Families in flats and small houses want their floors swept every day without doing it themselves. They need a small robot vacuum cleaner that works alone on hard floors and short carpet, goes under furniture, cleans along skirting boards, and does not fall down stairs. It needs no map of the room. The user can also change it over to mopping by fitting a water tank with a cloth. The tank is a separate project, but the robot must leave a place for it. The top should wipe clean and resist scratches.

It is a cheap product, so cost decides between workable answers. The maker has a plastics and assembly plant, and the usual suppliers of castings, forgings, sheet metal, turned and powder parts, rubber, springs, textiles, electronics, motors and cells.

| Need | Target or limit |
|---|---|
| Volume | 60,000 a year |
| Body width, bristles not counted | 350 mm at most |
| Height, standing | 85 mm at most |
| Mass | 3 kg at most |
| Rating | 14.8 V, 25 W |
| Suction | 10 mbar |
| Run on a hard floor | 150 minutes or more |
| Dirt held | 0.4 litre or more |
| Door bars and ramps | 12 mm and 12° |
| Stairs | stops on the landing |
| Charging | from the existing 19 V, 0.6 A adapter (5.5 x 2.1 mm plug), or a dock with two sprung contacts 79 mm apart; 6 hours at most |
| Upkeep | emptying and removing hair without tools |
| Safety | IEC 60335-2-2 |

**Design reasoning**

## What the floor asks of it

I take 2.6 kg for the robot and 0.2 kg for a full load of dirt, so the weight is 2.8 x 9.81 = 27.5 N. Two cases size the drive:

- **Ramp on carpet:** 27.5 x sin 12° = 5.7 N, plus about 4 N of assumed carpet drag. On 65 mm wheels that is 4.9 N x 32.5 mm = 0.16 N m each.
- **Door bar:** the edge of a 12 mm bar lies 25 mm ahead of the axle. With half the weight on each wheel, lifting takes 14 N x 25 mm = 0.35 N m for a moment.

## Shape and layout

| Choice | Taken | Weighed | Why it loses |
|---|---|---|---|
| Outline | round, 310 mm | D shape, flat front | at 350 mm wide, its corners swing at 175 x √2 = 247 mm and catch in corners |
| Dirt container | rear bay, open below | container lifted out of the top | a mop cloth must reach the floor through the same bay |
| Wheel reduction | four spur stages | one 75:1 worm | at 40 % efficiency the same motor gives 0.15 N m, too little for the ramp |
| Gear arm | outside the wheel | inside it | the motor's tail would end about 57 mm from the centre instead of 75, and break through the wall that keeps dirt from the electronics |

The wheels stand 197 mm apart, nearly on the body's centre line, with a caster at the nose. A 142 mm brush roller lies between them, with the bin behind it and the battery and main board ahead.

Heights are drawn from the tyres' lowest point with the wheels hanging, 3 mm short of their lower stop. Standing, everything is 24 mm lower: the top at 76 mm, the belly at 8 mm, the bumper's lower edge at 18 mm.

## Wheels that drop and still drive

Each arm swings about its motor's own axis, so the motor turns but does not travel, and its lead flexes little. The wheel moves 27 mm. A spring above the arm keeps an estimated 8 N on the tyre when the belly rests on a door bar.

| Axis | Needed | Given, rated / peak |
|---|---|---|
| Wheel, 75.2:1 | 0.16 N m; 0.35 at a bar | 5 mN m x 75.2 x 0.9⁴ = 0.25 / 0.40 |
| Side brush, 30:1 | 0.03 N m (0.15 N on each of three tufts, assumed) | 0.044 / 0.15 |
| Roller, 6.86:1 | 0.04 N m (2 N at 20 mm, assumed) | 0.044 / 0.13 |
| Fan | 10 mbar | 6 mN m at 16,000 rpm, 10 W |

At peak, the last wheel mesh carries 0.4 / 0.0117 = 34 N. On the third gear's 14-tooth pinion that is about 50 MPa of bending, and the second gear's finer pinion bears about 40. That is too much for repeated stalls in acetal, so both gears are steel. The axle's gear stays acetal: its teeth bear nearly as much, but each is loaded only about a third as often.

The axle runs in two bronze bushes. The robot's weight puts 14 x 25.9 / 20.4 = 18 N on the inner one, or 0.45 MPa on 5 x 8 mm. The outer one takes most of the gear's 34 N at peak, which is under 3 MPa on 3 x 4 mm.

TPU does not bond to an acetal wheel. A ring on the rim holds the tyre sideways, and twelve keys take the drive: 0.4 / 0.025 = 16 N, 1.3 N a key.

## From floor to filter

The roller throws dirt through a sloping mouth into the bin. Air leaves through screen, foam and pleated filter in the lid, then reaches the fan clean. A 52 mm impeller at 16,000 rpm has a tip speed of 43.6 m/s. Half of 1.2 x 43.6² gives 11.4 mbar with no flow. Soft foam seals the bin's two mouths, so that its latch holds only about 4 N.

Two side brushes reach some 40 mm beyond the body and sweep inward. Their nylon arms are stiff: 19 mm long, they would pass about 3 mm above the floor and strike door bars. At 8.5 mm they end 8 mm up, level with the belly, and only bristles hang lower.

## Touching furniture, stopping at stairs

The front half is a bumper with 4 mm of travel. It slides on two posts and is guided again 101 mm further back. One leaf spring returns it and two levers, which break light beams on the main board.

Three cliff sensors look down at the nose and at 54° to each side. The front one leads the caster's contact by 38 mm, or 0.13 s at 0.29 m/s. A switch at each arm reports a dropped wheel.

A fourth sensor watches the caster's roller turn. Plain black acetal would show it no change, so half of the tread's girth is laser-marked light. The sensor's lamp and eye look through ports 7 mm to either side of the middle, so the spot that both see is the tread's crown. That runs on the floor, which wears the mark. Its contrast is to be tested, new and worn.

## Materials at 60,000 a year

This volume pays for moulds on nearly everything.

| Pieces | Material | Process | What it asks of the shape |
|---|---|---|---|
| Chassis, battery door | ABS V0 | injection moulding | flame-retardant round the cells; thin ribbed walls |
| Shell, bumper, covers, gear cases, roller | ABS | injection moulding | draft; 3° where mould halves shut on each other |
| Bin, lid, window, button | PC | injection moulding | slides for hinge eyes and catches |
| Most gears, wheels, caster, brush covers | acetal | injection moulding | gates clear of the teeth |
| Side brushes, roller idler | PA6 | injection moulding | brush holes open for tufting; slots under the snap tongues |
| Tyres | TPU | moulded round the wheel | ring and keys |
| Second gear | 42CrMo4 | metal injection moulding | its pinion is too fine to press |
| Third gear | sintered steel | pressed, sintered, hardened | two plain levels |
| Axles, brush shafts | free-cutting steel | turned | flats drive the gears |
| Caster stem | C10C steel | headed, rolled | snap groove |
| Leaf spring; charging pads | 301 steel; brass | blanked, bent | one thickness |
| Wheel springs, release spring | spring steel | coiled | plain coils, with hooks on the wheel springs |
| Circuit boards | FR4 | etched, reflowed | flat, most plugs near the edges |
| Buffer strip, scraper | EPDM | compression moulding | simple sections |
| Mouth seals, foam filter; fan pads | foam; EPDM | die-cut | flat |

Motors, pack, switches, bushes, the roller's ball bearing, pins, screws, the pleated filter and the glass top are bought. The glass wipes clean and resists scratches, but weighs 0.45 kg.

## Power and leads

Four 2.6 Ah cells in series give 14.8 V. I estimate 0.8 A on a hard floor with the fan slowed: 2.6 / 0.8 = 3.2 hours. At full speed the fan alone takes at least 0.7 A, and the run is shorter. All drives at their peaks take about 4.6 A, behind a 5 A fuse.

Most leads plug in along the main board's edges. A comb on the roller housing keeps the power switch's and charging socket's leads off the right tyre. The pack's lead lies in a loop, so that the pack comes out before it is unplugged. No hoses are needed, as the ducts are moulded.

## Assembly and service

Wheel arms, brush drives, roller drive, fan and bin are built first. The chassis takes pads, caster and wheels from below, and the cliff sensors, drives, fan and main board from above. The bumper and the bin go on next, then the top, screwed from below. The lower rims, battery, roller and side brushes come last.

The bin pulls out at a button, and the roller's frame opens at two latches. The battery is behind two screws.

The side brushes snap onto their shafts, as a screw in each would ask for a tool. Each hub has two tongues, about 1 mm thick, 2.4 mm wide and 3.4 mm long. To let go they spring out by 0.25 mm, at an estimated 5 N each. With the slope of their beads and friction, that makes a pull of 2 x 5 x 1.2 = 12 N.

## Check against the brief

| Target | Verdict |
|---|---|
| Width, height | met: 310 of 350 mm, and 76 of 85 mm |
| Mass | met by estimate: 2.6 of 3 kg |
| 25 W | met by the controller's limit: about 12 W on a hard floor with the fan slowed, by estimate. Every motor at its own rating at once would take 32 W or more, so the controller slows the fan, and if need be the roller, to hold the mean draw to 25 / 14.8 = 1.7 A. At two thirds of its speed the fan takes 10 x 0.67³ = 3 W, which saves 7 W but costs suction on carpet |
| 10 mbar | to be tested at full speed, where 11 mbar without flow leaves little; missed when the fan is slowed by a tenth or more to hold 25 W, as 11.4 x 0.9² = 9.2 mbar, and at two thirds of its speed 11.4 x 0.67² = 5.1 mbar. To keep both limits, the other drives must draw at least 7 W less |
| 150 minutes | to be tested with the fan slowed: about 195 by estimate. Missed at full suction: with the fan's 7 W back, 2.6 / (0.8 + 7 / 14.8) = 2.0 hours; that takes 3.2 Ah cells |
| 0.4 litre | to be tested: nearly 0.5 litre to the tub's brim, but its open mouth begins some 20 mm above its floor, with about 0.2 litre below it |
| 12 mm bar | peak torque just suffices; to be tested for grip, as climbing from rest takes a friction of 25 / 20.5 = 1.2, more than smooth TPU gives: the tyres' blocks must hook the edge, or be made coarser; and because the caster's roller is too small to roll over it, so that its cup must slide up |
| 12° ramp | torque met; balance with a full bin to be tested |
| Stairs | to be tested going forward; missed in reverse by the sensors alone, as nothing looks down at the rear: the robot can back off a landing and hit someone on the stairs. The controller therefore backs only over floor that it has just crossed; this must be tested with slipping wheels, and so must the stopping distance. As slip can defeat that rule, cliff sensors are needed behind the wheels, which aren't in the model yet |
| Charging | 2.6 / 0.6 = 4.3 hours plus the tail; to be tested, as the adapter has almost no power to spare near full charge (16.8 x 0.6 = 10.1 of 11.4 W); if it sags, the charger must be set lower |
| Dock contacts | met: 22 mm wide pads, 79 mm apart |
| Mopping | bay provided; to be tested with the tank |
| No tools | met: bin and roller open by hand, and the side brushes pull off at 12 N by estimate; that force is to be tested, and so is picking hair off the caster's roller, whose pin is pressed in |
| IEC 60335-2-2 | to be tested |
| Cost | not costed; parts and moulds must be priced before release |

Weak spots that remain:

- The centre of mass lies little ahead of the axle. On a 12° ramp the nose may lift with a full bin. The centre must be worked out: if it isn't ahead by its height x tan 12°, weight must move forward.
- The bin's mouth has no flap, so a well-filled bin can spill if it is tipped. One must be added.
- The side brushes' bristles stand 52 mm out of their short arms. They are about half as stiff as the 42 mm that longer arms would need, so their sweep must be tested; if it is weak, they need thicker bristles.
- The acetal axle gear does not bear long stalls. The controller therefore holds each wheel motor to 0.48 A, and stops one that jams. Its fatigue life must still be worked out, as must that of the side brushes' acetal pinions, at about 34 MPa at peak; what falls short becomes steel.
- The caster's light mark wears on the floor. Once it is gone, the sensor no longer sees the roller turn. If that comes too soon, the tread must be moulded in two colours.

design.py (build123d, millimetres) builds the pieces and their assembly, and ends with product, the parts list, where each made piece names the folder of its shop programs. Its other words: bodies: what moves as one, the first standing still; joins: how the copies of a body hold; joints: a tree, each at 0 in the pose drawn; stops: copies that meet at the end of a range; couples: gears, screws, belts and cables; followers: pushed along until they touch; rolls: how it runs on the floor; springs: their two ends; cables: drawn only; order: each copy with the way it comes from, and how far; show: about six seconds of the product at work; along: threaded on before the wire is fixed; bends: pressed aside as the other moves; limbs: a latch, tab or flap that bends as part of its piece; yearly: how many are made in a year; spec: the ratings, loads, sizes and flows of such a product; drives: what moves each axis. Part 1 of 4:

FILE: design.py
"""Robot vacuum cleaner, 310 x 76. The nose points to -y and the robot's left is +x; it is drawn with its wheels hanging."""
from functools import cache
from math import acos, asin, cos, degrees, dist, hypot, pi, radians, sin, tan

from build123d import *


# Mouldings and screws
BELLY_T, PLATE, WALL, THIN, DRAFT = 3, 2.5, 2, 1.6, 0.6  # belly, deck and covers, shells, small cases
GRIP = 2.5  # length of a moulded seat that has no draft
SHUT, BEVEL = 3, 25  # lean of the lines along which a mould's halves shut on each other, and the bevel of a wall's end beside one
COVE, SMALL_COVE, RUN_OUT = 1.2, 0.8, 0.02  # radii of inside corners in thick and in thin walls, and how far below a floor they run out
BIG, SMALL = 2.9, 2.2  # thread-forming screws
PILOT = {BIG: 2.3, SMALL: 1.75}
CLEAR = {BIG: 3.2, SMALL: 2.4}
BOSS = {BIG: 6, SMALL: 4.6}
SUNK_HEAD, COUNTERSINK = 3.8, 4.4  # ISO 7050 ST2.2: the head, and the mouth of its 90 degree seat
MOTOR_SEAT, MOTOR_THREAD = 1.5, 3  # plastic under a motor screw's head, and the depth that the motors allow
KNURL = 0.06
SIDES = (1, -1)  # left, right

# Body
TOP, DECK, SEAM, BELLY = 100, 94.5, 50, 32  # heights of glass, deck's underside, shell's lower edge and belly
FLOOR = BELLY + BELLY_T
BODY_R, TOP_R, FLAT_R, RIM_Z = 152, 150.5, 125, 47
NOSE_R, NOSE_Y, NOSE_WALL = 143.6, 1.9, 64  # the chassis's front edge leaves room for the bumper's travel, back and sideways
LEDGE_R, LEDGE_Z = 147, (44.1, 47)  # the chassis's ledge over the bumper's rim
RAMP_Y, RAMP, RIB_Z, SHIELD_Z, LOW_SHIELD_Z = -85, 12, 45, 69, 61
SHELL_Y = 11  # where the rear shell begins
SHELL_RIDGE, BUMPER_RIDGE, WINDOW_RIDGE = 151.3, 151.8, 150  # x at which the moulds part on the ends of these walls, at their lower edges
GLASS_R, GLASS_T, GLASS_GAP, DECK_RIB_Z = 139.6, 3, 1, 90
DECK_TOP, TAPE, TAPE_R = 96.8, (150, 12, 0.8), 105  # foam tape in four channels lets the deck grow 0.35 mm against the glass
FRONT_POST, FRONT_POST_TOP, FRONT_SLEEVE, SLEEVE_D = (58.5, -115), 89.5, 86, 6  # the shell's sleeve reaches down into the post
REAR_POSTS, REAR_POST_TOP = [(139.5, 19), (116, 70)], 76
TANK_SOCKET, WELL_WALL_Z, DIMPLE = (104.5, 48), 68, (58, -99)  # blind holes in the belly
PANEL_TOP = 76
PANEL_LEAN = (PANEL_TOP - SEAM) / 2 * tan(radians(SHUT))  # the panels' sides lean, as the shell's mould shuts along them
GRILLE_ANGLE, GRILLE_W = 117.5, 54
SWITCH_ANGLE, SWITCH_W = -113, 33
SWITCH_FACE, SWITCH_Z, ROCKER_X, JACK_X = 147.5, 63.5, -7.5, 6
BUTTON_Y, BUTTON_D, BEZEL_D = -91, 18, 24
BEZEL_GATE_R, GLUE_GROOVE = 10.6, (1.8, 0.6)  # a groove in the deck under the bezel takes its glue and its gate's vestige
KEY_BOARD_Z, KEY_SCREW_X, KEY_H, KEY_PLAY = 87.5, 16, 3.1, 0.3  # the button rests on its switch, clear of the deck

# Bumper
BUMP, BUMPER_END, BUMPER_R, SKIRT_Z, BUMPER_Z = 4, 6.5, 153.3, 42, 49.5
WINDOW_Z, WINDOW_END, WINDOW_GAP = (60, 81), -8, 0.02
STRIP_Z, STRIP_R, STRIP_END = (52, 57.5), 155, -14
RIM_SCREW_R, RIM_SCREWS = 150, (9, 46, 89)
RIM_R, MOUTH_R, MOUTH_Y = 146.5, 144.7, -1.5  # the inner edges of rim and top leave 2.7 at the sides
TONGUE_Z, TONGUE_T, BUFFER = 89.7, 3.3, (23.5, -141.5, 52)  # the bumper's guides, and the chassis's pads that stop it
TONGUE_W, SLOT_FLARE, END_TAB, GUIDE_Y = 14.4, 1.2, (124, -19, -9), (-22, -3)  # two tongues and two end tabs carry it, 101 apart
EYE_R, EYE_Z, EYE_SPAN, EYE_SCREWS, EYE_TAB, BRACKET_Z = (140.3, 146.6), 68, 74, (-60, -22, 22, 60), (-10, -2), 78.6  # curved sensor board
CELLS, CELL_HALF, RECEIVERS, BAFFLE_R, BAFFLE_T = (-68, -38, 0, 38, 68), 3.5, (-14, 14), 148.8, 1.4  # proximity cells and dock receivers
HOOD_HOLES, HOOD_SLOT = (5, 6.8), 1.2  # the inner posts locate the sensor hood, by a hole and a slot; the outer ones pass freely
FEELER, FEELER_TIP, FEELER_NUB, FEELER_Z = (27, -128), (62, -132.6), (44, -126.2), 82
LEAF_Y, LEAF_Z, LEAF_T, LEAF_H, LEAF_L, LEAF_R = -121.2, 89.5, 0.4, 5, 41, 1.6
LEAF_FLAT, LEAF_BEND, LEAF_TAB, LEAF_SCREW_Y = 6, 4, 3.5, -127.5
LEAF_PRELOAD = 7  # free, each leg is bent 4 + 7 degrees: 4.7 mm of preload, 1.3 N on the bumper at rest against 0.3 N of friction
LEAF_SEAT = LEAF_Z - LEAF_H / 2 - 0.5 - LEAF_R - LEAF_T

# Drive wheels: the arm turns about the motor's axis
WHEEL_D, WHEEL_W, WHEEL_X, RIM_D, BLOCKS = 65, 17, 90, 50, 30
RIM_KEYS, RIM_KEY_L, RIM_KEY_W, RIM_KEY_H, RIM_KEY_R = 12, 11, 1.6, 1.5, 0.4  # keys across the rim drive the tyre, as TPU does not bond to acetal
PIVOT_Y, PIVOT_Z, ARM_X, ARM_W = -46, 54, 108, 16
LIFT, DROP = 24, 3
FINE, COARSE = 0.5, 0.6  # gear modules
PINION, GEAR, LAST_PINION, LAST_GEAR, BRUSH_GEAR = 12, 36, 14, 39, 40
STEP = FINE * (PINION + GEAR) / 2
ARM_L = 3 * STEP + COARSE * (LAST_PINION + LAST_GEAR) / 2
ARM_POSE, ARM_UP, ARM_DOWN = (degrees(asin((PIVOT_Z - WHEEL_D / 2 - rise) / ARM_L)) for rise in (0, LIFT, -DROP))
GEAR_PLANES, PIN_SEAT, PIN_SLOT = (2, 4.8, 7.6), 2.04, 0.4
LOBES = [(0, 12.4), (STEP, 11.8), (2 * STEP, 11.8), (3 * STEP, 11.8), (ARM_L, 14.6)]
ARM_EARS = [(57, -15.5), (34, -12.8), (8, 13.4)]
HORN = (-6, 26)
SPRING_POST, SPRING_Z = (116.5, 33.5), 80
SPRING_OD, SPRING_WIRE = 6, 0.8
SLEEVE_R, SADDLE_X, TRUNNION_D, TRUNNION_X = 15.4, (85, 87.8), 8, (124.4, 127.2)
SADDLE_TOP, SADDLE_WALLS, SIDE_WALL_X = 77, ((-65.6, -63.2), (-22.9, -20.1)), 59  # two cross walls from the side wall carry the inner saddle and the cover's bosses
WELL_X, WELL_Y, WELL_TOP, TYRE_GAP = 127.8, (-35, 21.5, 38.5), 86, 2.6
WELL_WALL = (127.9, 131.1)  # the well's outer wall at its foot
STOP_X, STOP_T, GUSSET_Y = 121, 4.3, 6  # the ledge that the arm stands under
COVER_SCREWS, COVER_SEAT = [(79, -63.5), (72.5, -28), (128, -57.5)], (42, 37, 43.5)
# The drop switch trips at 7.5 of its lever's 10.5 degrees, with 6 mm of the wheel's travel to go; the lever's spring takes the last 1.3 mm
DROP_SWITCH, DROP_HINGE, DROP_LEVER, DROP_SWING, SHELF_Y = (104, -30.9, 71.2), (-5.4, 5.3), 26, 10.5, (-34, -28)
AXLE_D, SEAT_D, JOURNAL_D, AXLE_AF, SEAT_AF = 5, 4, 3, 3.5, 3  # shafts drive by two flats
AXLE_STEPS = (-14, -8.2, 9, 14.2, 18.2)  # wheel end, bush, gear seat, journal, end
CLIP_GROOVE, MOTOR_HUB = (3.2, 0.65), 1.5  # the encoder board stands on the hub at the motor's tail, clear of its can
AXLE_CLIP, TIE_Z, TIE_R, TIE_ANGLE = 7, -31, 13.35, 122  # the axle's E-clip; the cable tie on the motor's end cap

# Side brushes
BRUSH, DISH_Y, DISH_Z = (88, -87.5), -84, 41.5
BRUSH_POSE, DROOP, SWEEP = (13, 189), 28, 2
BRUSH_CASE_Z, BRUSH_COVER_Z, BRUSH_MOTOR_Z = 45, 57.6, 59.4
BRUSH_TRAIN = (140, 200, 280)  # directions from shaft to gear to gear to motor
BRUSH_MOTOR_TURN = 55  # both tags stand beside the main board
BRUSH_EARS = [(-38.5, -4), (-2, -19), (7, 15)]
BRUSH_PLANES = (52.4, 55.2)
HEX_AF, BRUSH_SHAFT_STEPS = 6, (37, 41.5, 46.9, 52, 61.2)
BRUSH_SNAP, SNAP_GROOVE, SNAP_W = 38.6, (5.3, 1.3), 2.4  # two tongues of each side brush snap into its shaft's groove, and let go at about 12 N
BRUSH_CLIP, SMALL_GROOVE = 59.5, (2.3, 0.65)
BRUSH_GATE_R, GATE_GROOVE = 6.5, (3.2, 0.4)  # the brush gear's gate runs over a groove in the case's floor

# Caster, pads, cliff sensors, battery, main board
CASTER_Y, CUP_R, TRAIL, CASTER_D, CASTER_Z, CASTER_POSE = -107.5, 23, 8, 23, 35.5, -16
CASTER_ROOF, CUP_Z, CASTER_PAD_Z, STEM_D, STEM_Z, STEM_GROOVE = 56, (31, 40.5), 40, 4, (48.5, 75.5), (3.25, 71.1, 73)
FINGER_Z, FINGER_D, SLIT, BEAD_D, STEM_EDGE = (64, 73.4), 7, 0.7, 3.4, 0.5  # four fingers snap into the stem's groove, and let go at about 20 N
CASTER_EYE = (0, -96, 66)
THRUST_D = 6.4  # the narrow land on which the acetal cup swivels under the chassis
PAD, PAD_W, PAD_L, PAD_T, PAD_LEG = (39.5, -102.5), 22, 19.5, 0.4, 8
PRONG_X, PRONG_KNEE, PRONG_SPREAD = (1.2, 2.5), 2.3, 1.6  # the prongs of its legs are spread above the belly
POD_FINGER = 2  # half the width of the fingers that hold a pod, at their tips
PODS, POD_L, POD_W, POD_H = [(138, 0, 40.5), (139, 54, 40), (139, -54, 40)], 26, 8.4, 12  # 16 or more above the floor
PORT_X, PORT_D, LAMP_X = 7, 4.8, 9.3  # lamp and eye stand outside their ports, so that their beams cross at the floor
DOOR = [(32, -82), (32, -26), (-64, -26), (-64, -58), (-44, -82)]
DOOR_SCREWS, DOOR_TABS = [(-37, -77), (26, -77)], (-42, 10)
BAY_X, BAY_Y, BAY_TOP = (-51, 19), (-71, -32.5), 72.6
PLUG_ROOM, PLUG, PLUG_W = (31, -58, -34.5), (25, -42, 64), 9.9  # the battery's plug lies beside it, behind the door
BOARD_Z, BOARD_X, BOARD_Y = 79, 60, (-119, -45)
BOARD_SCREWS = [(-34, -113), (34, -113), (-46, -61), (46, -61)]

# Roller
ROLLER_Y, ROLLER_Z, CORE_D, CORE_L, BRISTLE_R, HOOD_R = 32, 43.6, 16.6, 142, 20, 20.5  # the bristles reach 0.4 into the floor
TUFTS, TUFT_PITCH, TWIST, TUFT_D, TUFT_DEPTH, CORE_BORE = 27, 4.9, 165, 2, 2.8, 8.4
HOOD_X, HOOD_SCREWS, THROAT_X = (-76, 85.5), [(-22, 4), (66, 4)], (-28, 40)
FRAME_X, FRAME_Y, FRAME_Z = (-75.5, 87.5), (8.2, 65), 28.5
OPENING_X, OPENING_Y = (-70.5, 72), (12.5, 51)
LATCH_X, SCRAPER_SCREWS, SCRAPER_Y, CROSS_BAR = 40, (-59.5, -20, 20, 59.5), 57, (63, 65.4, 36)
ROLLER_MODULE, ROLLER_GEAR, ROLLER_TRAIN, DRIVE_AF = 0.8, 32, (30, 20), 9.5
ROLLER_EARS, ROLLER_CASE_H = [(2, 24), (27, -6.1), (45, 24.7)], 9.9
COMB_AT, COMB_TURN, COMB_TOP = (-68, 39), -45, 70  # a comb on the housing keeps the switch panel's leads from the right tyre
ROCKER_WIRE, JACK_WIRE = 1.5, 1.2
COMB_SLOTS = {"rocker": (1.6, ROCKER_WIRE), "jack": (-1.6, JACK_WIRE)}  # where each slot lies, and the wire that it grips
SCRAPER_TIP, HOOK_Y, HOOK_W, HOOK_ROOM, FRAME_SWING = 24, 7.35, 12, 38, 17
STUD_X, STUD_Y, STUD_L, STUD_H, STUD_LEAN = 11.5, (8.3, 9.9), 6, 1.5, 12  # a stud on each side of a hook keeps the floor's drag from drawing it off its ledge
STUD_PLAY = (0.5, 0.15, 0.2)  # in its pocket in the belly: sideways, fore and aft, and above
LATCH_Y, LATCH_TOP, LATCH_BARB, LATCH_LIP, BARB_X = (57.3, 58.7, 61.6, 62.8), 42, 63.75, 33.6, 9.6  # 1.3 mm (7 N) of the tab's 2.9 frees the barbs

# Fan
FAN, FAN_Z, SCROLL_H, DUCT_H = (47, -3.5), 70, 14, 8.3
IMPELLER_D, EYE_D, BLADES, FAN_PAD = 52, 28, 9, (9.4, 2)
SPIRAL, SPIRAL_R, FAN_LUGS = (62, -255), (27.5, 38), (-17, -98, -184)
EXHAUST = [(41, 15.6), (61, 21), (87, 39.8), (122, 39.8), (150, 49), (137, 77), (118.5, 60.8), (99.5, 60.2), (68.6, 41.3), (36, 32.6)]  # between tyre and bin to the grille
EXHAUST_R, SHAFT_X, SHAFT_Z, ROOF_X, ROOF_Z = 147.2, 123, 51.5, 69, 93.8  # its end, the shaft down to the grille's slots, and its raised roof

# Dust bin
BIN_X, BIN_Y, BIN_FRONT, BIN_SEAM, BIN_TOP, BIN_WALL, BIN_R = 100, 66, 51, 72, 94.1, 2.5, 151.5
SLOPE_Z = (47, 66)
HINGE_Y, KNUCKLES = 48, (56, 61, 61.3, 66)
CATCH_ANGLE, CATCH_R, CATCH_W, CATCH_Z, BARB, CATCH_BEND = 157, 150.1, 10, (55, 60), 0.8, 6  # the lid's two catches on the rear wall
NICHE_R, NICHE_W, LID_STOP, LID_STOP_X = 149.8, 10.8, (44.94, 63.6, 66.2), (62, 66)
RAIL_Y, RAIL_W, RAIL_T, RAIL_FLARE = (65, 99.5), 2.4, 2.6, (91, 2)  # the slots open by 2 above and below toward their mouths
SEAM_LIP, SEAM_REBATE, SEAM_TAPE = 1.4, 1.45, (2, 2)  # foam tape between lid and tub, squeezed 28 %
FILTER_X, FILTER_Y, FILTER_Z = 56, (54.5, 113.5), (72.4, 73.8, 74.1, 77.1, 86.1)
SEAL_T, SEAL_GAP = 3, 2.1  # foam tape round the filters, squeezed 30 %
OUTLET_X, OUTLET_Z = (-9, 49), (86.3, 91.1)
PUSH_X, PUSH_Y, PUSH_FLOOR, PUSH, PUSH_POSTS = 29, 134, 80, 3, [(-18, 141.5), (18, 141.5)]
PUSH_SPRING_Y, PUSH_SPRING = 142.5, (6.4, 0.6, 18.2)
GASKET_T, GASKET_GAP, OUTLET_GAP, GASKET_LAND = 3, 2.15, 2.1, 3  # soft polyurethane foam, 4 kPa when squeezed 28 and 30 %: 4 N on the latch
PUSH_GUIDE, PUSH_CATCH = 10, (120.2, 124.9, 126)  # ribs guide the button beside its catch, whose lead-in is 28 degrees


# Shapes that the pieces share

def polar(r, angle):
    """A point r from the robot's axis, at an angle from the nose toward the left."""
    return r * sin(radians(angle)), -r * cos(radians(angle))


def toward(start, length, angle):
    return start[0] + length * cos(radians(angle)), start[1] + length * sin(radians(angle))


def outline(points, r=0, corners=None):
    """A flat polygon, with the listed corners (or all) rounded."""
    face = Face(Wire.make_polygon(points))
    face = face if face.normal_at().Z > 0 else Face(Wire.make_polygon(points[::-1]))
    spots = points if corners is None else [points[k] for k in corners]
    return face.fillet_2d(r, [v for v in face.vertices() if any(dist((v.X, v.Y), p) < 1e-4 for p in spots)]) if r else face


def inset(points, by):
    """An anticlockwise polygon with its sides moved inward."""
    moved = []
    for a, b, c in zip(points[-1:] + points[:-1], points, points[1:] + points[:1]):
        m, n = (Vector(p[1] - q[1], q[0] - p[0]).normalized() for p, q in ((a, b), (b, c)))
        moved.append(tuple(Vector(b) + (m + n) * (by / (1 + m.dot(n))))[:2])
    return moved


def drafted(face, z0, z1, angle=DRAFT):
    """The face raised from z0 to z1; its sides lean in toward z1."""
    solid = Solid.extrude(face.moved(Pos(0, 0, z0)), (0, 0, z1 - z0))
    sides = [f for f in solid.faces() if abs(f.normal_at().Z) < 0.5]
    return solid.draft(sides, Plane((0, 0, z0), z_dir=(0, 0, z1 - z0)), angle) if angle else solid


def slab(x0, x1, y0, y1, z0, z1, angle=DRAFT, r=0):
    return drafted(outline([(x0, y0), (x1, y0), (x1, y1), (x0, y1)], r), z0, z1, angle)


def block(x0, x1, y0, y1, z0, z1, r=0):
    return slab(x0, x1, y0, y1, z0, z1, 0, r)


def peg(at, z0, z1, d, angle=DRAFT):
    """A round post or hole of diameter d at z0, which narrows toward z1."""
    base, end = Plane((*at, z0), x_dir=(1, 0, 0), z_dir=(0, 0, z1 - z0)), d / 2 - abs(z1 - z0) * tan(radians(angle))
    return Solid.make_cone(d / 2, end, abs(z1 - z0), base) if angle else Solid.make_cylinder(d / 2, abs(z1 - z0), base)


def rod(at, z0, z1, d):
    return peg(at, z0, z1, d, 0)


def bar(start, way, length, d):
    return Solid.make_cylinder(d / 2, length, Plane(start, z_dir=way))


def boss(at, top, foot, screw):
    return peg(at, top, foot, BOSS[screw], -DRAFT)


def pilot(at, mouth, end, screw):
    return peg(at, mouth, end, PILOT[screw])


def press_seat(at, bottom, mouth, d):
    """A hole that grips at its bottom and leads in from its mouth."""
    step = bottom + (GRIP if mouth > bottom else -GRIP)
    return [rod(at, bottom, step, d), peg(at, step, mouth, d, -1)]


def turned(profile, r=0, corners=None, angles=None):
    """A profile of (radius, height) turned about z, all round or between two angles from the nose."""
    start, end = angles or (180, 540)
    return Solid.revolve(outline(profile, r, corners).moved(Rot(0, 0, start - 90) * Rot(90, 0, 0)), end - start, Axis.Z)


def across(profile, x0, x1):
    """A profile of (y, z), or a face drawn so, pushed along x."""
    face = profile if isinstance(profile, Face) else outline(profile)
    return Solid.extrude(face.moved(Plane.YZ.offset(x0).location), (x1 - x0, 0, 0))


def web(profile, y, thickness):
    """A rib with a profile of (x, z), which thins toward its top."""
    heights = [z for _, z in profile]
    plate = Solid.extrude(outline(profile).moved(Plane.XZ.offset(thickness - y).location), (0, 2 * thickness, 0))
    return common(plate, slab(-200, 200, y - thickness / 2, y + thickness / 2, min(heights) - 1, max(heights) + 1))


def arch(y, z, r, foot, angle=DRAFT):
    """A round-topped notch or hood about (y, z), which widens down to its foot."""
    wide = r + (z - foot) * tan(radians(angle))
    return Face(Wire([Edge.make_three_point_arc((y + r, z), (y, z + r), (y - r, z)),
                      *Wire.make_polygon([(y - r, z), (y - wide, foot), (y + wide, foot), (y + r, z)], close=False).edges()]))


def slot(at, width, travel):
    """A round-ended slot along x."""
    (x, y), r, half = at, width / 2, travel / 2
    ends = [Edge.make_three_point_arc((x + way * half, y - way * r), (x + way * (half + r), y), (x + way * half, y + way * r)) for way in SIDES]
    return Face(Wire([*ends, *(Edge.make_line(a @ 1, b @ 0) for a, b in (ends, ends[::-1]))]))


def face_groove(r, z, width, depth):
    """A ring groove in a face that looks up; its floor is half as wide as its mouth."""
    return turned([(r - width / 2, z), (r - width / 4, z - depth), (r + width / 4, z - depth), (r + width / 2, z)])


def hexagon(flats):
    return outline([toward((0, 0), flats / 2 / cos(pi / 6), 60 * k) for k in range(6)])


def both(*solids):
    return [s for solid in solids for s in (solid, solid.mirror(Plane.YZ))]


def pair(points):
    return [(side * x, y) for side in SIDES for x, y in points]


def union(solids):
    return Compound(solids[0].fuse(*solids[1:]).solids())


def common(first, *others):
    for other in others:
        first = Compound((first & other).solids())
    return first


def less(first, *others):
    return Compound(first.cut(*others).solids())


def cut(*solids):
    add(list(solids), mode=Mode.SUBTRACT)


def corners(solid, inside=True):
    """The sharp inside corners of a solid, or its outside ones."""
    normals, found = {}, ShapeList()
    for face in solid.faces():
        for edge in face.edges():
            normal = face.normal_at(edge @ 0.5)
            if normals.setdefault(edge, normal).cross(normal).dot(edge % 0.5) * (1 if inside else -1) > 0.2:
                found.append(edge)
    return found


def level(edges, *heights):
    """Those that lie flat at one of the heights."""
    return [e for e in edges if any(all(abs((e @ t).Z - z) < 1e-3 for t in (0, 0.5, 1)) for z in heights)]


def coved(room, z, r=SMALL_COVE):
    """A room whose walls meet its floor or roof at z with a fillet."""
    return room.solid().fillet(r, level(room.edges(), z))


def blended(*walls, r=COVE):
    """Walls joined with fillets in their upright corners."""
    walls = union(walls).solid() if walls[1:] else walls[0].solid()
    upright = [e for e in corners(walls) if abs((e % 0.5).Z) > 0.9]
    return walls.fillet(1.25 * r, upright) if upright else walls


def rooted(floor, *walls, r=COVE):
    """Blended walls on their share of a floor, with fillets at their roots."""
    walls = blended(*walls, r=r)
    low, high = walls.bounding_box().min, walls.bounding_box().max
    share = common(floor, block(low.X - 2 * r, high.X + 2 * r, low.Y - 2 * r, high.Y + 2 * r, low.Z - 1, high.Z + 1))
    joined = union([share, walls]).solid()
    return joined.fillet(r, [e for e in corners(joined) if max(s.distance_to(e @ 0.5) for s in (share, walls)) < 1e-3])


def end_bevel(ridge, facing, outward):
    """Bevels both ends of a curved wall, outside or inside a ridge that leans inward from (x, y, z), so that each half of the mould has draft there."""
    slope, rise = tan(radians(BEVEL)), Vector(-tan(radians(SHUT)), facing * outward * tan(radians(DRAFT)), 1)
    wedge = outline([(outward * x, facing * y) for x, y in ((-1, slope), (4, -4 * slope), (4, slope))])
    return both(Solid.extrude(wedge.moved(Pos(Vector(ridge) - rise)), rise * (TOP - ridge[2] + 2)))


def teeth(module, count):
    """Involute teeth of 20 degrees, one on +x; pinions are shifted out by a quarter module and their wheels in."""
    shift, height = (0.25, 0.9) if count < 17 else (-0.25, 1)
    pitch, pressure = module * count / 2, radians(20)
    base, tip, root = pitch * cos(pressure), pitch + module * (height + shift), pitch - module * (1.25 - shift)
    roll = lambda a: tan(a) - a
    half = lambda r: degrees((pi / 2 + 2 * shift * tan(pressure) - 0.09) / count + roll(pressure) - roll(acos(min(base / r, 1))))
    foot, edges = max(base, root), []
    for k in range(count):
        point = lambda r, hand, n=k: toward((0, 0), r, 360 * n / count + hand * half(r))
        edges += [Edge.make_three_point_arc(*(point(r, hand) for r in (foot, (foot + tip) / 2, tip))) for hand in SIDES]
        edges += [Edge.make_line(point(tip, -1), point(tip, 1)), Edge.make_line(point(root, 1), point(root, -1, k + 1))]
        edges += [Edge.make_line(point(root, hand), point(foot, hand)) for hand in SIDES if foot > root]
    face = Face(Wire(edges))
    return face if face.normal_at().Z > 0 else -face


def meshed(phase, driver, driven, direction):
    """The angle at which a wheel stands whose driver stands at phase."""
    return (direction + 180 + 180 / driven - (phase - direction) * driver / driven) % 360


def keyed(d, flats, z0, z1):
    """A round seat with two flats, toward +x and -x."""
    return common(rod((0, 0), z0, z1, d), block(-flats / 2, flats / 2, -d, d, z0 - 1, z1 + 1))


def flats(across_flats, z0, z1):
    return both(block(across_flats / 2, 4, -4, 4, z0, z1))


def groove(z, size):
    return less(rod((0, 0), z, z + size[1], 8), rod((0, 0), z - 1, z + size[1] + 1, size[0]))


def motor_holes(places, face, wall):
    """Holes for a motor's screws, spot-faced on the side away from the motor."""
    way = 1 if wall > face else -1
    return [s for at in places for s in (rod(at, face - way, wall + way, 2.8), rod(at, face + way * MOTOR_SEAT, wall + way * 0.1, 5.2))]


def on_arm(u, v, angle):
    """Where a point of the wheel arm lies, as (y, z), with the arm hanging at that angle."""
    return toward(toward((PIVOT_Y, PIVOT_Z), u, -angle), v, 90 - angle)


def ramp_z(y):
    return BELLY + (RAMP_Y - y) * tan(radians(RAMP))


# Chassis

def pan_and_ramp(lift):
    rise, knee = (RIM_Z - BELLY) / (BODY_R - FLAT_R), FLAT_R - lift / 4
    return (turned([(0, 0), (230, 0), (230, BELLY + lift + 45 * rise), (knee + 45, BELLY + lift + 45 * rise), (knee, BELLY + lift), (0, BELLY + lift)]),
            across([(-160, 1), (RAMP_Y + 20, 1), (RAMP_Y + 20, ramp_z(RAMP_Y + 20) + lift), (-160, ramp_z(-160) + lift)], -140, 140))


@cache
def ground(lift):
    """The room under the belly, raised by lift: flat middle, conical rim, nose ramp with the caster's pad, and two brush dishes."""
    pan, ramp = pan_and_ramp(lift)
    pad = drafted(outline(inset([(-17, -155), (17, -155), (27, -112), (-27, -112)], lift)), CASTER_PAD_Z + lift, 60, -12)
    dish = turned([(0, 2), (33 + lift / 3, 2), (33 + lift / 3, 28.5 + lift), (17 + lift / 3, DISH_Z + lift), (0, DISH_Z + lift)], 5 + lift, [3])
    return union([pan, less(ramp, pad), *both(dish.moved(Pos(BRUSH[0], DISH_Y)))])


POD_PLACES = [Pos(*polar(r, angle), z) * Rot(0, 0, angle) for r, angle, z in PODS]
BRUSH_GEARS = [toward((0, 0), FINE * (PINION + BRUSH_GEAR) / 2, BRUSH_TRAIN[0])]
BRUSH_GEARS.append(toward(BRUSH_GEARS[0], STEP, BRUSH_TRAIN[1]))
BRUSH_MOTOR = toward(BRUSH_GEARS[1], STEP, BRUSH_TRAIN[2])
BRUSH_SCREWS = [(BRUSH[0] + x, BRUSH[1] + y) for x, y in BRUSH_EARS]
spiral_r = lambda angle: SPIRAL_R[0] + (SPIRAL_R[1] - SPIRAL_R[0]) * (angle - SPIRAL[0]) / (SPIRAL[1] - SPIRAL[0])
FAN_EARS = [toward((0, 0), spiral_r(angle) + 3.6, angle) for angle in FAN_LUGS]
FAN_SCREWS = [(FAN[0] + x, FAN[1] + y) for x, y in FAN_EARS]
BIN_PLAN = [(75, BIN_FRONT), (BIN_X, 64), (BIN_X, 101), (120, 109), (120, 170)]
BIN_PLAN += [(-x, y) for x, y in BIN_PLAN[::-1]]
ARM_STOP = on_arm(ARM_L, 0, ARM_UP)
STOP_Z = ARM_STOP[1] + LOBES[-1][1] + 0.03
PANELS = [(GRILLE_ANGLE, GRILLE_W), (SWITCH_ANGLE, SWITCH_W)]


def cover_plan(gap=0):
    """The wheel cover seen from below, as a prism."""
    plan = inset([(66, -68.5), (107, -68.5), (112, -64), (150, -64), (150, WELL_Y[0]), (88.6, WELL_Y[0]), (88.6, -22.5), (66, -22.5)], -gap)
    return common(drafted(outline(plan, 7, [7]), 20, 60, 0), rod((0, NOSE_Y), 10, 70, 2 * (NOSE_R - 2.6 + gap)))


def slot_flare(z, way):
    """The lead-in at the mouth of the slot for the bin's rail, below or above it."""
    start, flare = RAIL_FLARE
    slope = way * flare / (RAIL_Y[1] - start)
    return across([(start - 1, z - slope), (start + 14, z + 14 * slope), (start + 14, z - slope)], BIN_X - 1, BIN_X + 11)


def stem_bore():
    """The caster's bearing, up to the bead that leads its stem through the fingers."""
    r, bead = STEM_D / 2 + 0.08, STEM_GROOVE[2] - 0.5
    return turned([(0, 50), (r + 0.5, 50), (r + 0.5, CASTER_ROOF), (r + 0.08, CASTER_ROOF + 0.5), (r, bead - 1.1), (BEAD_D / 2, bead - 0.3), (BEAD_D / 2, bead), (0, bead)]).moved(Pos(0, CASTER_Y))


def stem_slits():
    """The slits between the four fingers widen by the shut-off angle."""
    return [Pos(0, CASTER_Y) * Rot(0, 0, turn) * slab(-5, 5, -SLIT / 2, SLIT / 2, FINGER_Z[0] + 0.3, 75, -SHUT) for turn in (0, 90)]


def saddle_room(r, faces, foot=25):
    """The arch of a saddle for the arm's pivot, whose faces stand so at the height of its crown."""
    return common(across(arch(PIVOT_Y, PIVOT_Z, r, foot, SHUT), 70, 140), slab(*faces, -80, 0, PIVOT_Z + r + 0.5, foot, -SHUT))


def frame_studs(lean, play=(0, 0, 0)):
    """The studs on the roller frame's front bar, or with play their pockets."""
    (front, rear), (sideways, along, above) = STUD_Y, play
    half, places = STUD_L / 2 + sideways, (LATCH_X + side * STUD_X for side in SIDES)
    return both(*(slab(x - half, x + half, front - along, rear + along, BELLY, BELLY + STUD_H + above, lean) for x in places))


def chassis_pockets():
    """What is sunk into the chassis from below; where a pocket's side stands free, it leans by the shut-off angle."""
    pockets = [coved(peg((0, CASTER_Y), CASTER_ROOF, 25, 2 * CUP_R + 1.6, -DRAFT), CASTER_ROOF, COVE), coved(slab(*BAY_X, *BAY_Y, BAY_TOP, 25, -DRAFT, 2), BAY_TOP, COVE),
               coved(slab(BAY_X[1] - 4, *PLUG_ROOM, PLUG[2], 25, -DRAFT, 1), PLUG[2])]
    pockets += [drafted(outline(inset(DOOR, -0.2), 3.2), 25, FLOOR, 0), *(block(x - 5.3, x + 5.3, -33.5, -25.8, FLOOR - 1, FLOOR + 2.4) for x in DOOR_TABS)]
    pockets += both(peg(FRONT_POST, FRONT_SLEEVE - PLATE, 25, 7.4, -DRAFT), peg(SPRING_POST, SPRING_Z - 13, 25, 3.2, -DRAFT), peg(TANK_SOCKET, WELL_WALL_Z - WALL, 25, 9.6, -DRAFT),
                    *(peg(at, REAR_POST_TOP - 2.2, 25, 9, -DRAFT) for at in REAR_POSTS))
    pockets += [stem_bore(), peg((0, LEAF_SCREW_Y), LEAF_SEAT - 9, 50, 2.4, -DRAFT),
                *both(common(slab(BUFFER[0] - 1.7, BUFFER[0] + 1.7, -150, -130, BUFFER[2], 25, -SHUT), slab(0, 40, -160, -139, BUFFER[2], 25, -DRAFT)))]
    barb = common(slab(POD_L / 2 - 0.6, 20, -POD_FINGER - 0.15, POD_FINGER + 0.15, POD_H + 0.05, -12, -SHUT), slab(0, POD_L / 2 + 0.1, -9, 9, POD_H + 0.05, -12, -DRAFT))
    pockets += [place * s for place in POD_PLACES for s in both(barb)]
    pockets += frame_studs(DRAFT, STUD_PLAY)
    shelf, wall = DROP_SWITCH[2] - WALL, WELL_WALL[0] + 0.5
    pockets += both(common(union([cover_plan(0.2), block(ARM_X, wall, WELL_Y[0] - 1, WELL_Y[1] + 0.4, 20, 60)]), ground(BELLY_T + 0.1)),
                    *(peg(at, z, 25, 7.4, -angle) for at, z, angle in zip(COVER_SCREWS, COVER_SEAT, (SHUT, SHUT, DRAFT))),
                    saddle_room(SLEEVE_R + 0.2, SADDLE_X), saddle_room(TRUNNION_D / 2 + 0.15, TRUNNION_X),
                    common(slab(70, 140, SHELF_Y[0] - 0.1, SHELF_Y[1] + 0.1, shelf, 25, -SHUT), slab(SADDLE_X[1] - 0.5, wall, -50, 0, shelf, 25, -DRAFT)),
                    common(slab(STOP_X - 0.1, 140, ARM_STOP[0] - 8.1, ARM_STOP[0] + 8.1, STOP_Z, 25, -SHUT), coved(slab(100, wall, -20, 30, STOP_Z, 25, -DRAFT), STOP_Z, COVE)))
    return pockets


def rim_ledge(z0, z1):
    """The ledge over the bumper's rim, with gaps at the cliff sensors and room for the rim's bosses to move."""
    ledge = common(less(rod((0, 0), z0, z1, 2 * LEDGE_R), rod((0, NOSE_Y), 20, 60, 2 * NOSE_R - 1.4)), block(-160, 160, -160, 0, 10, 110))
    bosses = [block(x - 6, x + 6, y - 4.5, y + BUMP + 4, 20, 60, 5.5) for x, y in pair([polar(RIM_SCREW_R, angle) for angle in RIM_SCREWS])]
    return less(ledge, *bosses, *(place * block(-21.5, 21.5, -15, 15, -25, 25) for place in POD_PLACES))

@cache
def make_chassis():
    (well, outer), back, (pan, ramp) = WELL_WALL, WELL_Y[2] + TYRE_GAP, pan_and_ramp(BELLY_T - RUN_OUT)
    (front_wall, rear_wall), (rear_x, rear_y) = SADDLE_WALLS, COVER_SCREWS[1]
    with BuildPart() as chassis:
        # belly, and the rims of the front and rear halves
        front, rear = block(-160, 160, -160, SHELL_Y, 10, 110), block(-160, 160, SHELL_Y, 160, 10, 110)
        plan = union([common(rod((0, NOSE_Y), 20, 60, 2 * NOSE_R), front), common(rod((0, 0), 20, 60, 2 * BODY_R - 2), rear),
                      *(place * block(-14.4, 14.4, -5.7, 5, -15, 15, 2.5) for place in POD_PLACES)])
        add([common(ground(BELLY_T), plan), rim_ledge(*LEDGE_Z)])
        hoop = turned([(NOSE_R - 3.1, 30), (NOSE_R - 0.1, 30), (NOSE_R - 0.5, NOSE_WALL), (NOSE_R - 2.7, NOSE_WALL)]).moved(Pos(0, NOSE_Y))
        nose = common(hoop, block(-160, 160, -160, 0, 10, 110))
        add([common(rooted(block(-160, 160, -160, 160, 40, LEDGE_Z[1] - RUN_OUT), hoop), rim_ledge(LEDGE_Z[0] + 1, SEAM)),
             *both(common(rooted(ramp, common(hoop, block(15, 75, -160, 0, 10, SEAM + 5))), block(26, 62, -160, 0, 10, 110), rod((0, NOSE_Y), 20, 60, 2 * NOSE_R - 2)))])
        add(less(nose, *(place * slab(-18, 18, -15, 15, POD_H - 2, 40, -DRAFT) for place in POD_PLACES), *both(peg(BRUSH_SCREWS[1], BRUSH_COVER_Z - 1, 70, 7.4, -DRAFT))))
        add(common(turned([(147.6, 40), (BODY_R - 0.1, 40), (BODY_R, SEAM), (149.6, SEAM), (149.6, SEAM + 2), (147.8, SEAM + 2)]),
                   slab(-160, 160, SHELL_Y, 160, 46, 53), rear))
        add(common(turned([(147.6, 40), (BODY_R - 0.1, 40), (BODY_R - 0.04, 46), (147.7, 46)]), rear))
        add(both(block(BUFFER[0] - 1.6, BUFFER[0] + 1.6, BUFFER[1], -138, BUFFER[2], BUFFER[2] + 2.8), slab(well + 1, 149, SHELL_Y + 0.1, SHELL_Y + 2.3, 30, SEAM - 0.5)))
        # caster well with its bearing, and the walls from it to the front screw posts
        caster_well, shield = peg((0, CASTER_Y), CASTER_ROOF + WALL, 30, 2 * CUP_R + 5.4, -1), slab(21, 55, -120.9, -118.1, 30, SHIELD_Z)
        add(less(rooted(ramp, caster_well, *both(shield)), less(block(-BOARD_X, BOARD_X, -160, -122.5, 10, SEAM), caster_well)))
        add(both(rooted(ramp, peg(FRONT_POST, FRONT_POST_TOP, 30, 10.6, -DRAFT))))
        add([rooted(rod((0, CASTER_Y), 50, CASTER_ROOF + WALL - RUN_OUT, 20), peg((0, CASTER_Y), FINGER_Z[0], CASTER_ROOF, 8, -DRAFT)), peg((0, CASTER_Y), *FINGER_Z, FINGER_D)])
        # battery bay on the door's seat, floor ribs, and walls that keep the wheels' dirt from the board
        seat = outline(inset(DOOR, -1.8), 4.8)
        bay = [slab(BAY_X[0] - BELLY_T, BAY_X[1] + BELLY_T, BAY_Y[0] - BELLY_T, BAY_Y[1] + PLATE, BAY_TOP + PLATE, 30, -DRAFT, 4),
               slab(BAY_X[1], PLUG_ROOM[0] + PLATE, PLUG_ROOM[1] - PLATE, PLUG_ROOM[2] + PLATE, PLUG[2] + PLATE, 30, -DRAFT)]
        sides, ties = both(slab(SIDE_WALL_X - 1.4, SIDE_WALL_X + 1.4, -68.4, rear_wall[1], 30, SHIELD_Z)), [slab(20, SIDE_WALL_X, y - 1.4, y + 1.4, 30, top) for y, top in ((-67, SHIELD_Z), (-54, SHIELD_Z), (-39.5, LOW_SHIELD_Z))]
        walls = [slab(-SADDLE_X[1] + 0.5, SADDLE_X[1] - 0.5, *rear_wall, 30, LOW_SHIELD_Z), slab(-11.4, -8.6, -22, 6.6, 30, LOW_SHIELD_Z), slab(-10, 30, 3.8, 6.6, 30, LOW_SHIELD_Z)]
        ribs = [slab(-68, 64, -9, -7, 30, RIB_Z), *(slab(x - 1, x + 1, -22, 5.5, 30, RIB_Z) for x in (-58, -36, 22, 54))]
        flat, on_seat = (block(-100, 100, -100, 100, 20, z - RUN_OUT) for z in (FLOOR, FLOOR + WALL))
        add([drafted(seat, 30, FLOOR + WALL), *(boss(at, 42, 30, SMALL) for at in DOOR_SCREWS), slab(-1, 1, -83, -72, 30, RIB_Z + 10)])
        add(rooted(flat, bay[1], *sides, *ties, *walls, *ribs))
        add(common(union([rooted(on_seat, *bay, *ties), rooted(on_seat, sides[1])]), drafted(seat, 30, 80)))
        # screw posts for the top shell
        add(both(*(rooted(pan, peg(at, REAR_POST_TOP, 30, 12.2, -DRAFT)) for at in REAR_POSTS), rooted(pan, peg(TANK_SOCKET, WELL_WALL_Z, 30, 12.8, -DRAFT))))
        # wheel wells: their walls, whose fillets keep out of the openings, and a buttress behind the arm's upper stop
        y, stop_top, end = ARM_STOP[0], STOP_Z + STOP_T, WELL_Y[1] + 3.1
        walls = [slab(well, outer, -41, end, 30, WELL_TOP), slab(109.6, well + 2, end - 3, end, 30, 74), slab(109.6, 112.6, end - 2, back + 3, 30, WELL_WALL_Z - 1), slab(88, 111, back, back + 3, 30, WELL_WALL_Z - 1)]
        buttress = web([(well + 2, 30), (139, 30), (138.6, 66), (well + 2, WELL_TOP - 1)], y, 2.4)
        openings = [block(80, well + 1, -50, end - 2, 10, 90), block(80, 110.6, -50, back - 2, 10, 90), block(80, 150, -50, WELL_Y[0] + 0.5, 10, 90)]
        add(both(blended(*walls, buttress), less(union([rooted(pan, *walls), rooted(pan, buttress)]), *openings)))
        # the stop's ledge with two gussets, saddles, the guide under the bumper's end, the drop switch's shelf and the spring's post
        gusset = [(STOP_X + 1.5, stop_top - 1), (well + 1.5, stop_top - 1), (well + 1.5, WELL_TOP), (well - 0.5, WELL_TOP)]
        add(both(slab(STOP_X, well + 1.5, y - 8, y + 8, STOP_Z - COVE, stop_top), *(web(gusset, y + side * GUSSET_Y, 2.4) for side in SIDES)))
        add(both(slab(*SADDLE_X, -66, rear_wall[1] + 0.4, 30, SADDLE_TOP), slab(*TRUNNION_X, -54, -38, 36, 62), slab(SADDLE_X[0] + 1, 126.2, *front_wall, 30, 56),
                 slab(well + 0.65, outer - 0.65, *GUIDE_Y, WELL_TOP - 1, FRONT_POST_TOP), slab(125.5, well + 2, -41.5, -38.4, 36, 61), slab(111, 115.5, 30.6, 36.4, 30, WELL_WALL_Z - 1.5),
                 block(SADDLE_X[0] + 1, well + 1.5, *SHELF_Y, DROP_SWITCH[2] - WALL, DROP_SWITCH[2]),
                 peg(SPRING_POST, SPRING_Z - 0.5, 30, 6.4, -DRAFT), *(peg(at, z + 7.5, 30, 5.6, -DRAFT) for at, z in zip(COVER_SCREWS, COVER_SEAT)),
                 slab(SIDE_WALL_X, SADDLE_X[0] + 2, *front_wall, 30, 49), slab(SIDE_WALL_X, rear_x, rear_y - 1.2, rear_y + 1.2, 30, 43.5),
                 slab(rear_x - 1.2, rear_x + 1.2, rear_y, rear_wall[0] + 1, 30, 43.5), slab(127, 131, -58.7, -56.3, 36, 48), slab(124.8, 129, -57, -53, 36, 49)))
        # bin bay: side walls that carry the bin's rails, and the bar behind the roller
        side_wall = drafted(outline([(BIN_X + 0.2, 60), (BIN_X + 3, 60), (BIN_X + 3, 99), (109.5, 101.5), (107.6, 103.6), (BIN_X + 0.2, 100.7)]), 30, BIN_SEAM - RAIL_T - 0.1)
        brace, foot = slab(101.5, 121, 78.6, 81.4, 30, SHIELD_Z - 1), slab(BIN_X + 0.2, BIN_X + 3 - RUN_OUT, 60, 99, 30, SEAM)
        add(both(blended(side_wall, brace), common(union([rooted(pan, foot), rooted(pan, brace)]), block(BIN_X + 1, 120, 0, 98, 10, 110))))
        cut(*both(slot_flare(BIN_SEAM - RAIL_T - 0.1, -1)))
        add(slab(-BIN_X - 1, BIN_X + 1, *CROSS_BAR[:2], 30, CROSS_BAR[2]))
        # cliff sensor pockets with their snap fingers
        finger = common(slab(POD_L / 2 - 0.5, POD_L / 2 + 1.4, -9, 9, POD_H + 1.6, -8, -DRAFT), slab(0, 30, -POD_FINGER, POD_FINGER, POD_H + 1.6, -8, -SHUT))
        fingers = both(less(finger, slab(-POD_L / 2 - 0.15, POD_L / 2 + 0.15, -4, 4, POD_H + 1.7, POD_H + 0.3, 25)))  # with their lead-in
        add([place * slab(-9, 9, -5.75, 5.75, POD_H - 1.5, -8, -DRAFT) for place in POD_PLACES])
        cut(*(place * slab(0.08 - POD_L / 2, POD_L / 2 - 0.08, 0.05 - POD_W / 2, POD_W / 2 - 0.05, -4, POD_H + 0.05, -DRAFT) for place in POD_PLACES))
        add([place * s for place in POD_PLACES for s in fingers])
        # bosses for the brush gearboxes, roller housing, fan, boards, feelers, leaf spring and side panels
        add([*(boss(at, BRUSH_COVER_Z, 30, SMALL) for at in pair(BRUSH_SCREWS)), *(boss(at, 40, 30, SMALL) for at in HOOD_SCREWS),
             *(peg(at, FAN_Z - 1.6, 30, 5.4, -DRAFT) for at in FAN_SCREWS), boss(CASTER_EYE[:2], CASTER_EYE[2], CASTER_ROOF, SMALL),
             *(boss(at, BOARD_Z, 30, SMALL) for at in BOARD_SCREWS), peg((0, LEAF_SCREW_Y), LEAF_SEAT, CASTER_ROOF, 5.4, -DRAFT),
             *both(peg(FEELER, FEELER_Z, 30, 5.6, -DRAFT), peg(FEELER, FEELER_Z, FEELER_Z + 4.2, 4.2), peg(BRUSH, BRUSH_CASE_Z, 40, 16, -DRAFT),
                   peg((BRUSH[0] + BRUSH_MOTOR[0], BRUSH[1] + BRUSH_MOTOR[1]), BRUSH_CASE_Z, 30, 4, -DRAFT),
                   *(rod((DROP_SWITCH[0] + x, DROP_SWITCH[1]), DROP_SWITCH[2] - 1, DROP_SWITCH[2] + 3, 2.04) for x in (-3.25, 3.25)))])
        add([Rot(0, 0, angle) * peg((side * (width / 2 + 1.3), -(145 ** 2 - (width / 2 + 1.3) ** 2) ** 0.5), WELL_WALL_Z, 40, 5, -DRAFT) for angle, width in PANELS for side in SIDES])
        add(both(slab(128.8, 143.5, 35, 37, 30, RIB_Z + 6), peg(toward(BRUSH_SCREWS[1], 1.9, -52), BRUSH_COVER_Z - 1.2, 36, 5.2, -DRAFT)))
        cut(ground(0), *(place * slab(-12.3, 12.3, -5.25, 5.25, POD_H - 1.5, 25, -DRAFT) for place in POD_PLACES))
        add(both(Pos(*FRONT_POST, ramp_z(FRONT_POST[1])) * Rot(-RAMP, 0, 0) * slab(-9, 9, -11, 9, 1.6, -1, 35, 7)))  # flats round the front screws
        cut(*both(peg(DIMPLE, ramp_z(DIMPLE[1]) + 0.8, 30, 4, -DRAFT), slab(139.6, 160, -7, SHELL_Y - 0.4, 40, 70, -DRAFT, 6)))  # dimples, and notches at the bumper's ends
        cut(*chassis_pockets(), *(block(x - 5.3, x + 5.3, -30, -23.6, FLOOR, FLOOR + 2.4) for x in DOOR_TABS))
        # openings for wheels, roller, roller gears and bin
        cut(*both(slab(88.8, 109.2, WELL_Y[0] - 0.05, WELL_Y[2], 25, 36, 0)), block(HOOD_X[0] + 2, HOOD_X[1] - 1.6, 11.3, CROSS_BAR[0], 25, 40),
            block(-89, HOOD_X[0] + 0.2, 18.4, 45.6, 25, 36), block(-88, HOOD_X[0] + 0.2, 2, 8, FLOOR - 0.6, 36),
            *both(block(LATCH_X - HOOK_W / 2 - 0.3, LATCH_X + HOOK_W / 2 + 0.3, FRAME_Y[0] - 0.1, 12, 25, 36),
                  *(block(LATCH_X + side * BARB_X - 2.2, LATCH_X + side * BARB_X + 2.2, 62, LATCH_BARB + 0.4, LATCH_LIP, 40) for side in SIDES)),
            drafted(outline([(BIN_X + 0.1, CROSS_BAR[1]), (BIN_X + 0.1, 100.8), (120, 108.8), (120, 170), (-120, 170), (-120, 108.8), (-BIN_X - 0.1, 100.8), (-BIN_X - 0.1, CROSS_BAR[1])]), 32, 60, -DRAFT))
        # holes
        cut(peg((0, CASTER_Y), STEM_GROOVE[2] - 0.5, 75, BEAD_D, -40), *stem_slits())
        half = PLUG_W / 2 + 0.1
        cut(block(PLUG[0] - half, PLUG[0] + half, PLUG[1] - 3.1, PLUG[1] + 3.1, PLUG[2] - 1, PLUG[2] + 3),
            slab(PLUG[0] - half, PLUG[0] + half, PLUG[1] - 4, PLUG[1] + 4, PLUG[2] + PLATE, 80, -DRAFT),
            *both(rod(FRONT_POST, 80, 95, CLEAR[BIG]), peg(FRONT_POST, FRONT_SLEEVE, 95, SLEEVE_D + 0.2, -DRAFT), *(rod(at, 70, 80, CLEAR[BIG]) for at in REAR_POSTS), rod(BRUSH, 38, 46, 12.4),
                  *(block(PAD[0] - 2.6, PAD[0] + 2.6, y - 0.75, y + 0.75, 25, 45) for y in PAD_SLOTS), rod((PORT_X, CASTER_EYE[1]), 50, 60, PORT_D)))
        cut(*(pilot(at, FLOOR, 42.1, SMALL) for at in DOOR_SCREWS), *(pilot(at, 40, 33.4, SMALL) for at in HOOD_SCREWS),
            *(pilot(at, BRUSH_COVER_Z, BRUSH_COVER_Z - 9, SMALL) for at in pair(BRUSH_SCREWS)), *(pilot(at, FAN_Z - 1.6, FAN_Z - 12, BIG) for at in FAN_SCREWS),
            *(pilot(at, BOARD_Z, BOARD_Z - 5.8, SMALL) for at in BOARD_SCREWS), pilot((0, LEAF_SCREW_Y), LEAF_SEAT, LEAF_SEAT - 7.2, SMALL),
            pilot(CASTER_EYE[:2], CASTER_EYE[2], CASTER_ROOF + WALL, SMALL),
            *both(pilot(SPRING_POST, SPRING_Z - 0.5, SPRING_Z - 11, BIG), pilot(FEELER, FEELER_Z + 4.2, FEELER_Z - 6, SMALL),
                  *(pilot(at, z, z + 7.6, SMALL) for at, z in zip(COVER_SCREWS, COVER_SEAT))))
    return chassis.part


PAD_PLACES = [Pos(side * PAD[0], PAD[1], ramp_z(PAD[1])) * Rot(-RAMP, 0, 0) * Pos(0, 0, -PAD_T) for side in SIDES]
PAD_SLOTS = [(PAD_PLACES[0] * Pos(0, end * (PAD_L / 2 + PAD_T * 1.5), PAD_T + BELLY_T / 2)).position.Y for end in SIDES]


@cache
def make_wheel_cover():
    with BuildPart() as cover:
        add(common(ground(PLATE), cover_plan()))
        add([peg(at, z, 30, 7, -DRAFT) for at, z in zip(COVER_SCREWS, COVER_SEAT)])
        # lower halves of the pivot's saddles, and the arm's lower stop
        add([slab(SADDLE_X[0] + 0.1, SADDLE_X[1] - 0.1, PIVOT_Y - 12, PIVOT_Y + 12, 30, 45),
             slab(TRUNNION_X[0], TRUNNION_X[1], PIVOT_Y - 4.1, PIVOT_Y + 4.1, 30, PIVOT_Z - 1.2),
             slab(118.5, 122.4, WELL_Y[0] - 3.5, WELL_Y[0] - 0.02, 32, on_arm(STEP, 0, ARM_DOWN)[1] - LOBES[1][1] - 0.03)])
        cut(bar((80, PIVOT_Y, PIVOT_Z), (1, 0, 0), 10, 2 * SLEEVE_R + 0.2), bar((123, PIVOT_Y, PIVOT_Z), (1, 0, 0), 6, TRUNNION_D + 0.2), ground(0))
        cut(block(122.4, TRUNNION_X[0], PIVOT_Y + 2, WELL_Y[0] + 1, BELLY, 42))  # notch for the arm's lid
        cut(*(s for at, z in zip(COVER_SCREWS, COVER_SEAT) for s in (peg(at, z - 1.6, 25, 4.6, -DRAFT), rod(at, z - 2, z + 4, CLEAR[SMALL]))))
    return cover.part


def make_right_wheel_cover():
    return mirror(make_wheel_cover(), Plane.YZ)


def make_battery_door():
    with BuildPart() as door:
        add(drafted(outline(DOOR, 3), BELLY, FLOOR, 0))
        add([across([(-29.5, FLOOR - 0.5), (-26.3, FLOOR - 0.5), (-26.3, FLOOR), (-24.2, FLOOR), (-24.2, FLOOR + 1.2), (-26, FLOOR + 1.8), (-29.5, FLOOR + 1.8)], x - 5, x + 5) for x in DOOR_TABS])
        cut(rod((0, CASTER_Y), 25, 40, 2 * CUP_R + 6.6), block(-61, 28, -66, -29.5, BELLY - 1, BELLY + 0.3, 1.5))  # caster relief and the label's recess
        cut(*(s for at in DOOR_SCREWS for s in (rod(at, BELLY, BELLY + 1.2, 4.8), rod(at, BELLY, FLOOR, CLEAR[SMALL]))))
    return door.part


def pad_fork(spread):
    inner, outer = PRONG_X
    prong = [(0, PRONG_KNEE), (spread, PAD_LEG - 1)] if spread else [(0, PAD_LEG - 1)]
    half = [(outer, 0), *((outer + x, y) for x, y in prong), *((inner + x, y) for x, y in prong[::-1]), (inner, 0.9)]
    return half + [(-x, y) for x, y in half[::-1]]


def make_charging_pad(spread=PRONG_SPREAD):
    edge, r = PAD_L / 2, PAD_T
    with BuildPart() as pad:
        add(block(-PAD_W / 2, PAD_W / 2, -edge, edge, 0, PAD_T, 2))
        # two forked legs, which pass through the belly, are staked and take the lead
        bend = common(less(bar((-2.5, edge, r + PAD_T), (1, 0, 0), 5, 2 * (r + PAD_T)), bar((-3, edge, r + PAD_T), (1, 0, 0), 6, 2 * r)), block(-3, 3, edge, edge + 2, -1, r + PAD_T))
        fork = drafted(outline(pad_fork(spread)), 0, PAD_T, 0).moved(Pos(0, edge + r + PAD_T, r + PAD_T) * Rot(90, 0, 0))
        add([Rot(0, 0, turn) * s for turn in (0, 180) for s in (bend, fork)])
    return pad.part


def make_cliff_pod():
    """Opaque: lamp and eye each have a chamber and an open port."""
    half = POD_L / 2
    with BuildPart() as pod:
        add(slab(-half, half, -POD_W / 2, POD_W / 2, POD_H, 0, r=1.2))
        chamfer(pod.faces().sort_by(Axis.Z)[0].edges(), 0.8)
        add(block(-9, 9, -5.1, 5.1, POD_H - 1.5, POD_H))  # flanges that rest on the pocket
        cut(*both(slab(2.4, half - 1.4, -POD_W / 2 + 1.2, POD_W / 2 - 1.2, POD_H, 1.6, r=0.8), rod((PORT_X, 0), -1, 2, PORT_D)))
        cut(pilot((0, 0), POD_H, 2.5, SMALL))
    return pod.part


# Top shell, glass, button and side panels

def wall_r(z):
    return BODY_R - (BODY_R - TOP_R) * (z - SEAM) / (TOP - SEAM)


def shell_notches():
    """What is left out of the shell's wall: the bumper's half, the bin's bay and the two panels."""
    ledge = less(rod((0, -2.3), DECK, DECK + PLATE, 2 * 141.9), *both(block(17, 30, -150, -120, 90, 100), block(49, 68, -150, -110, 90, 100)))  # closes the gap that the bumper needs
    front = less(slab(-190, 190, -190, SHELL_Y, TOP + 1, 30, -DRAFT), peg((0, 0), DECK, TOP + 2, 2 * GLASS_R + 4.2), ledge)
    bay = drafted(outline(inset(BIN_PLAN, -0.3)), DECK - 0.2, 30, -DRAFT)
    return [front, bay, *(Rot(0, 0, angle) * slab(PANEL_LEAN - width / 2 - 0.1, width / 2 + 0.1 - PANEL_LEAN, -200, -144, PANEL_TOP + 0.1, 30, -SHUT) for angle, width in PANELS)]


TAPE_PLACES = [Rot(0, 0, 45 + 90 * k) * Pos(0, TAPE_R, TOP - GLASS_T - TAPE[2]) for k in range(4)]


def release_notch():
    return slab(-PUSH_X - 0.5, PUSH_X + 0.5, PUSH_Y - 0.5, 170, DECK - 0.3, 101, -SHUT, 4)
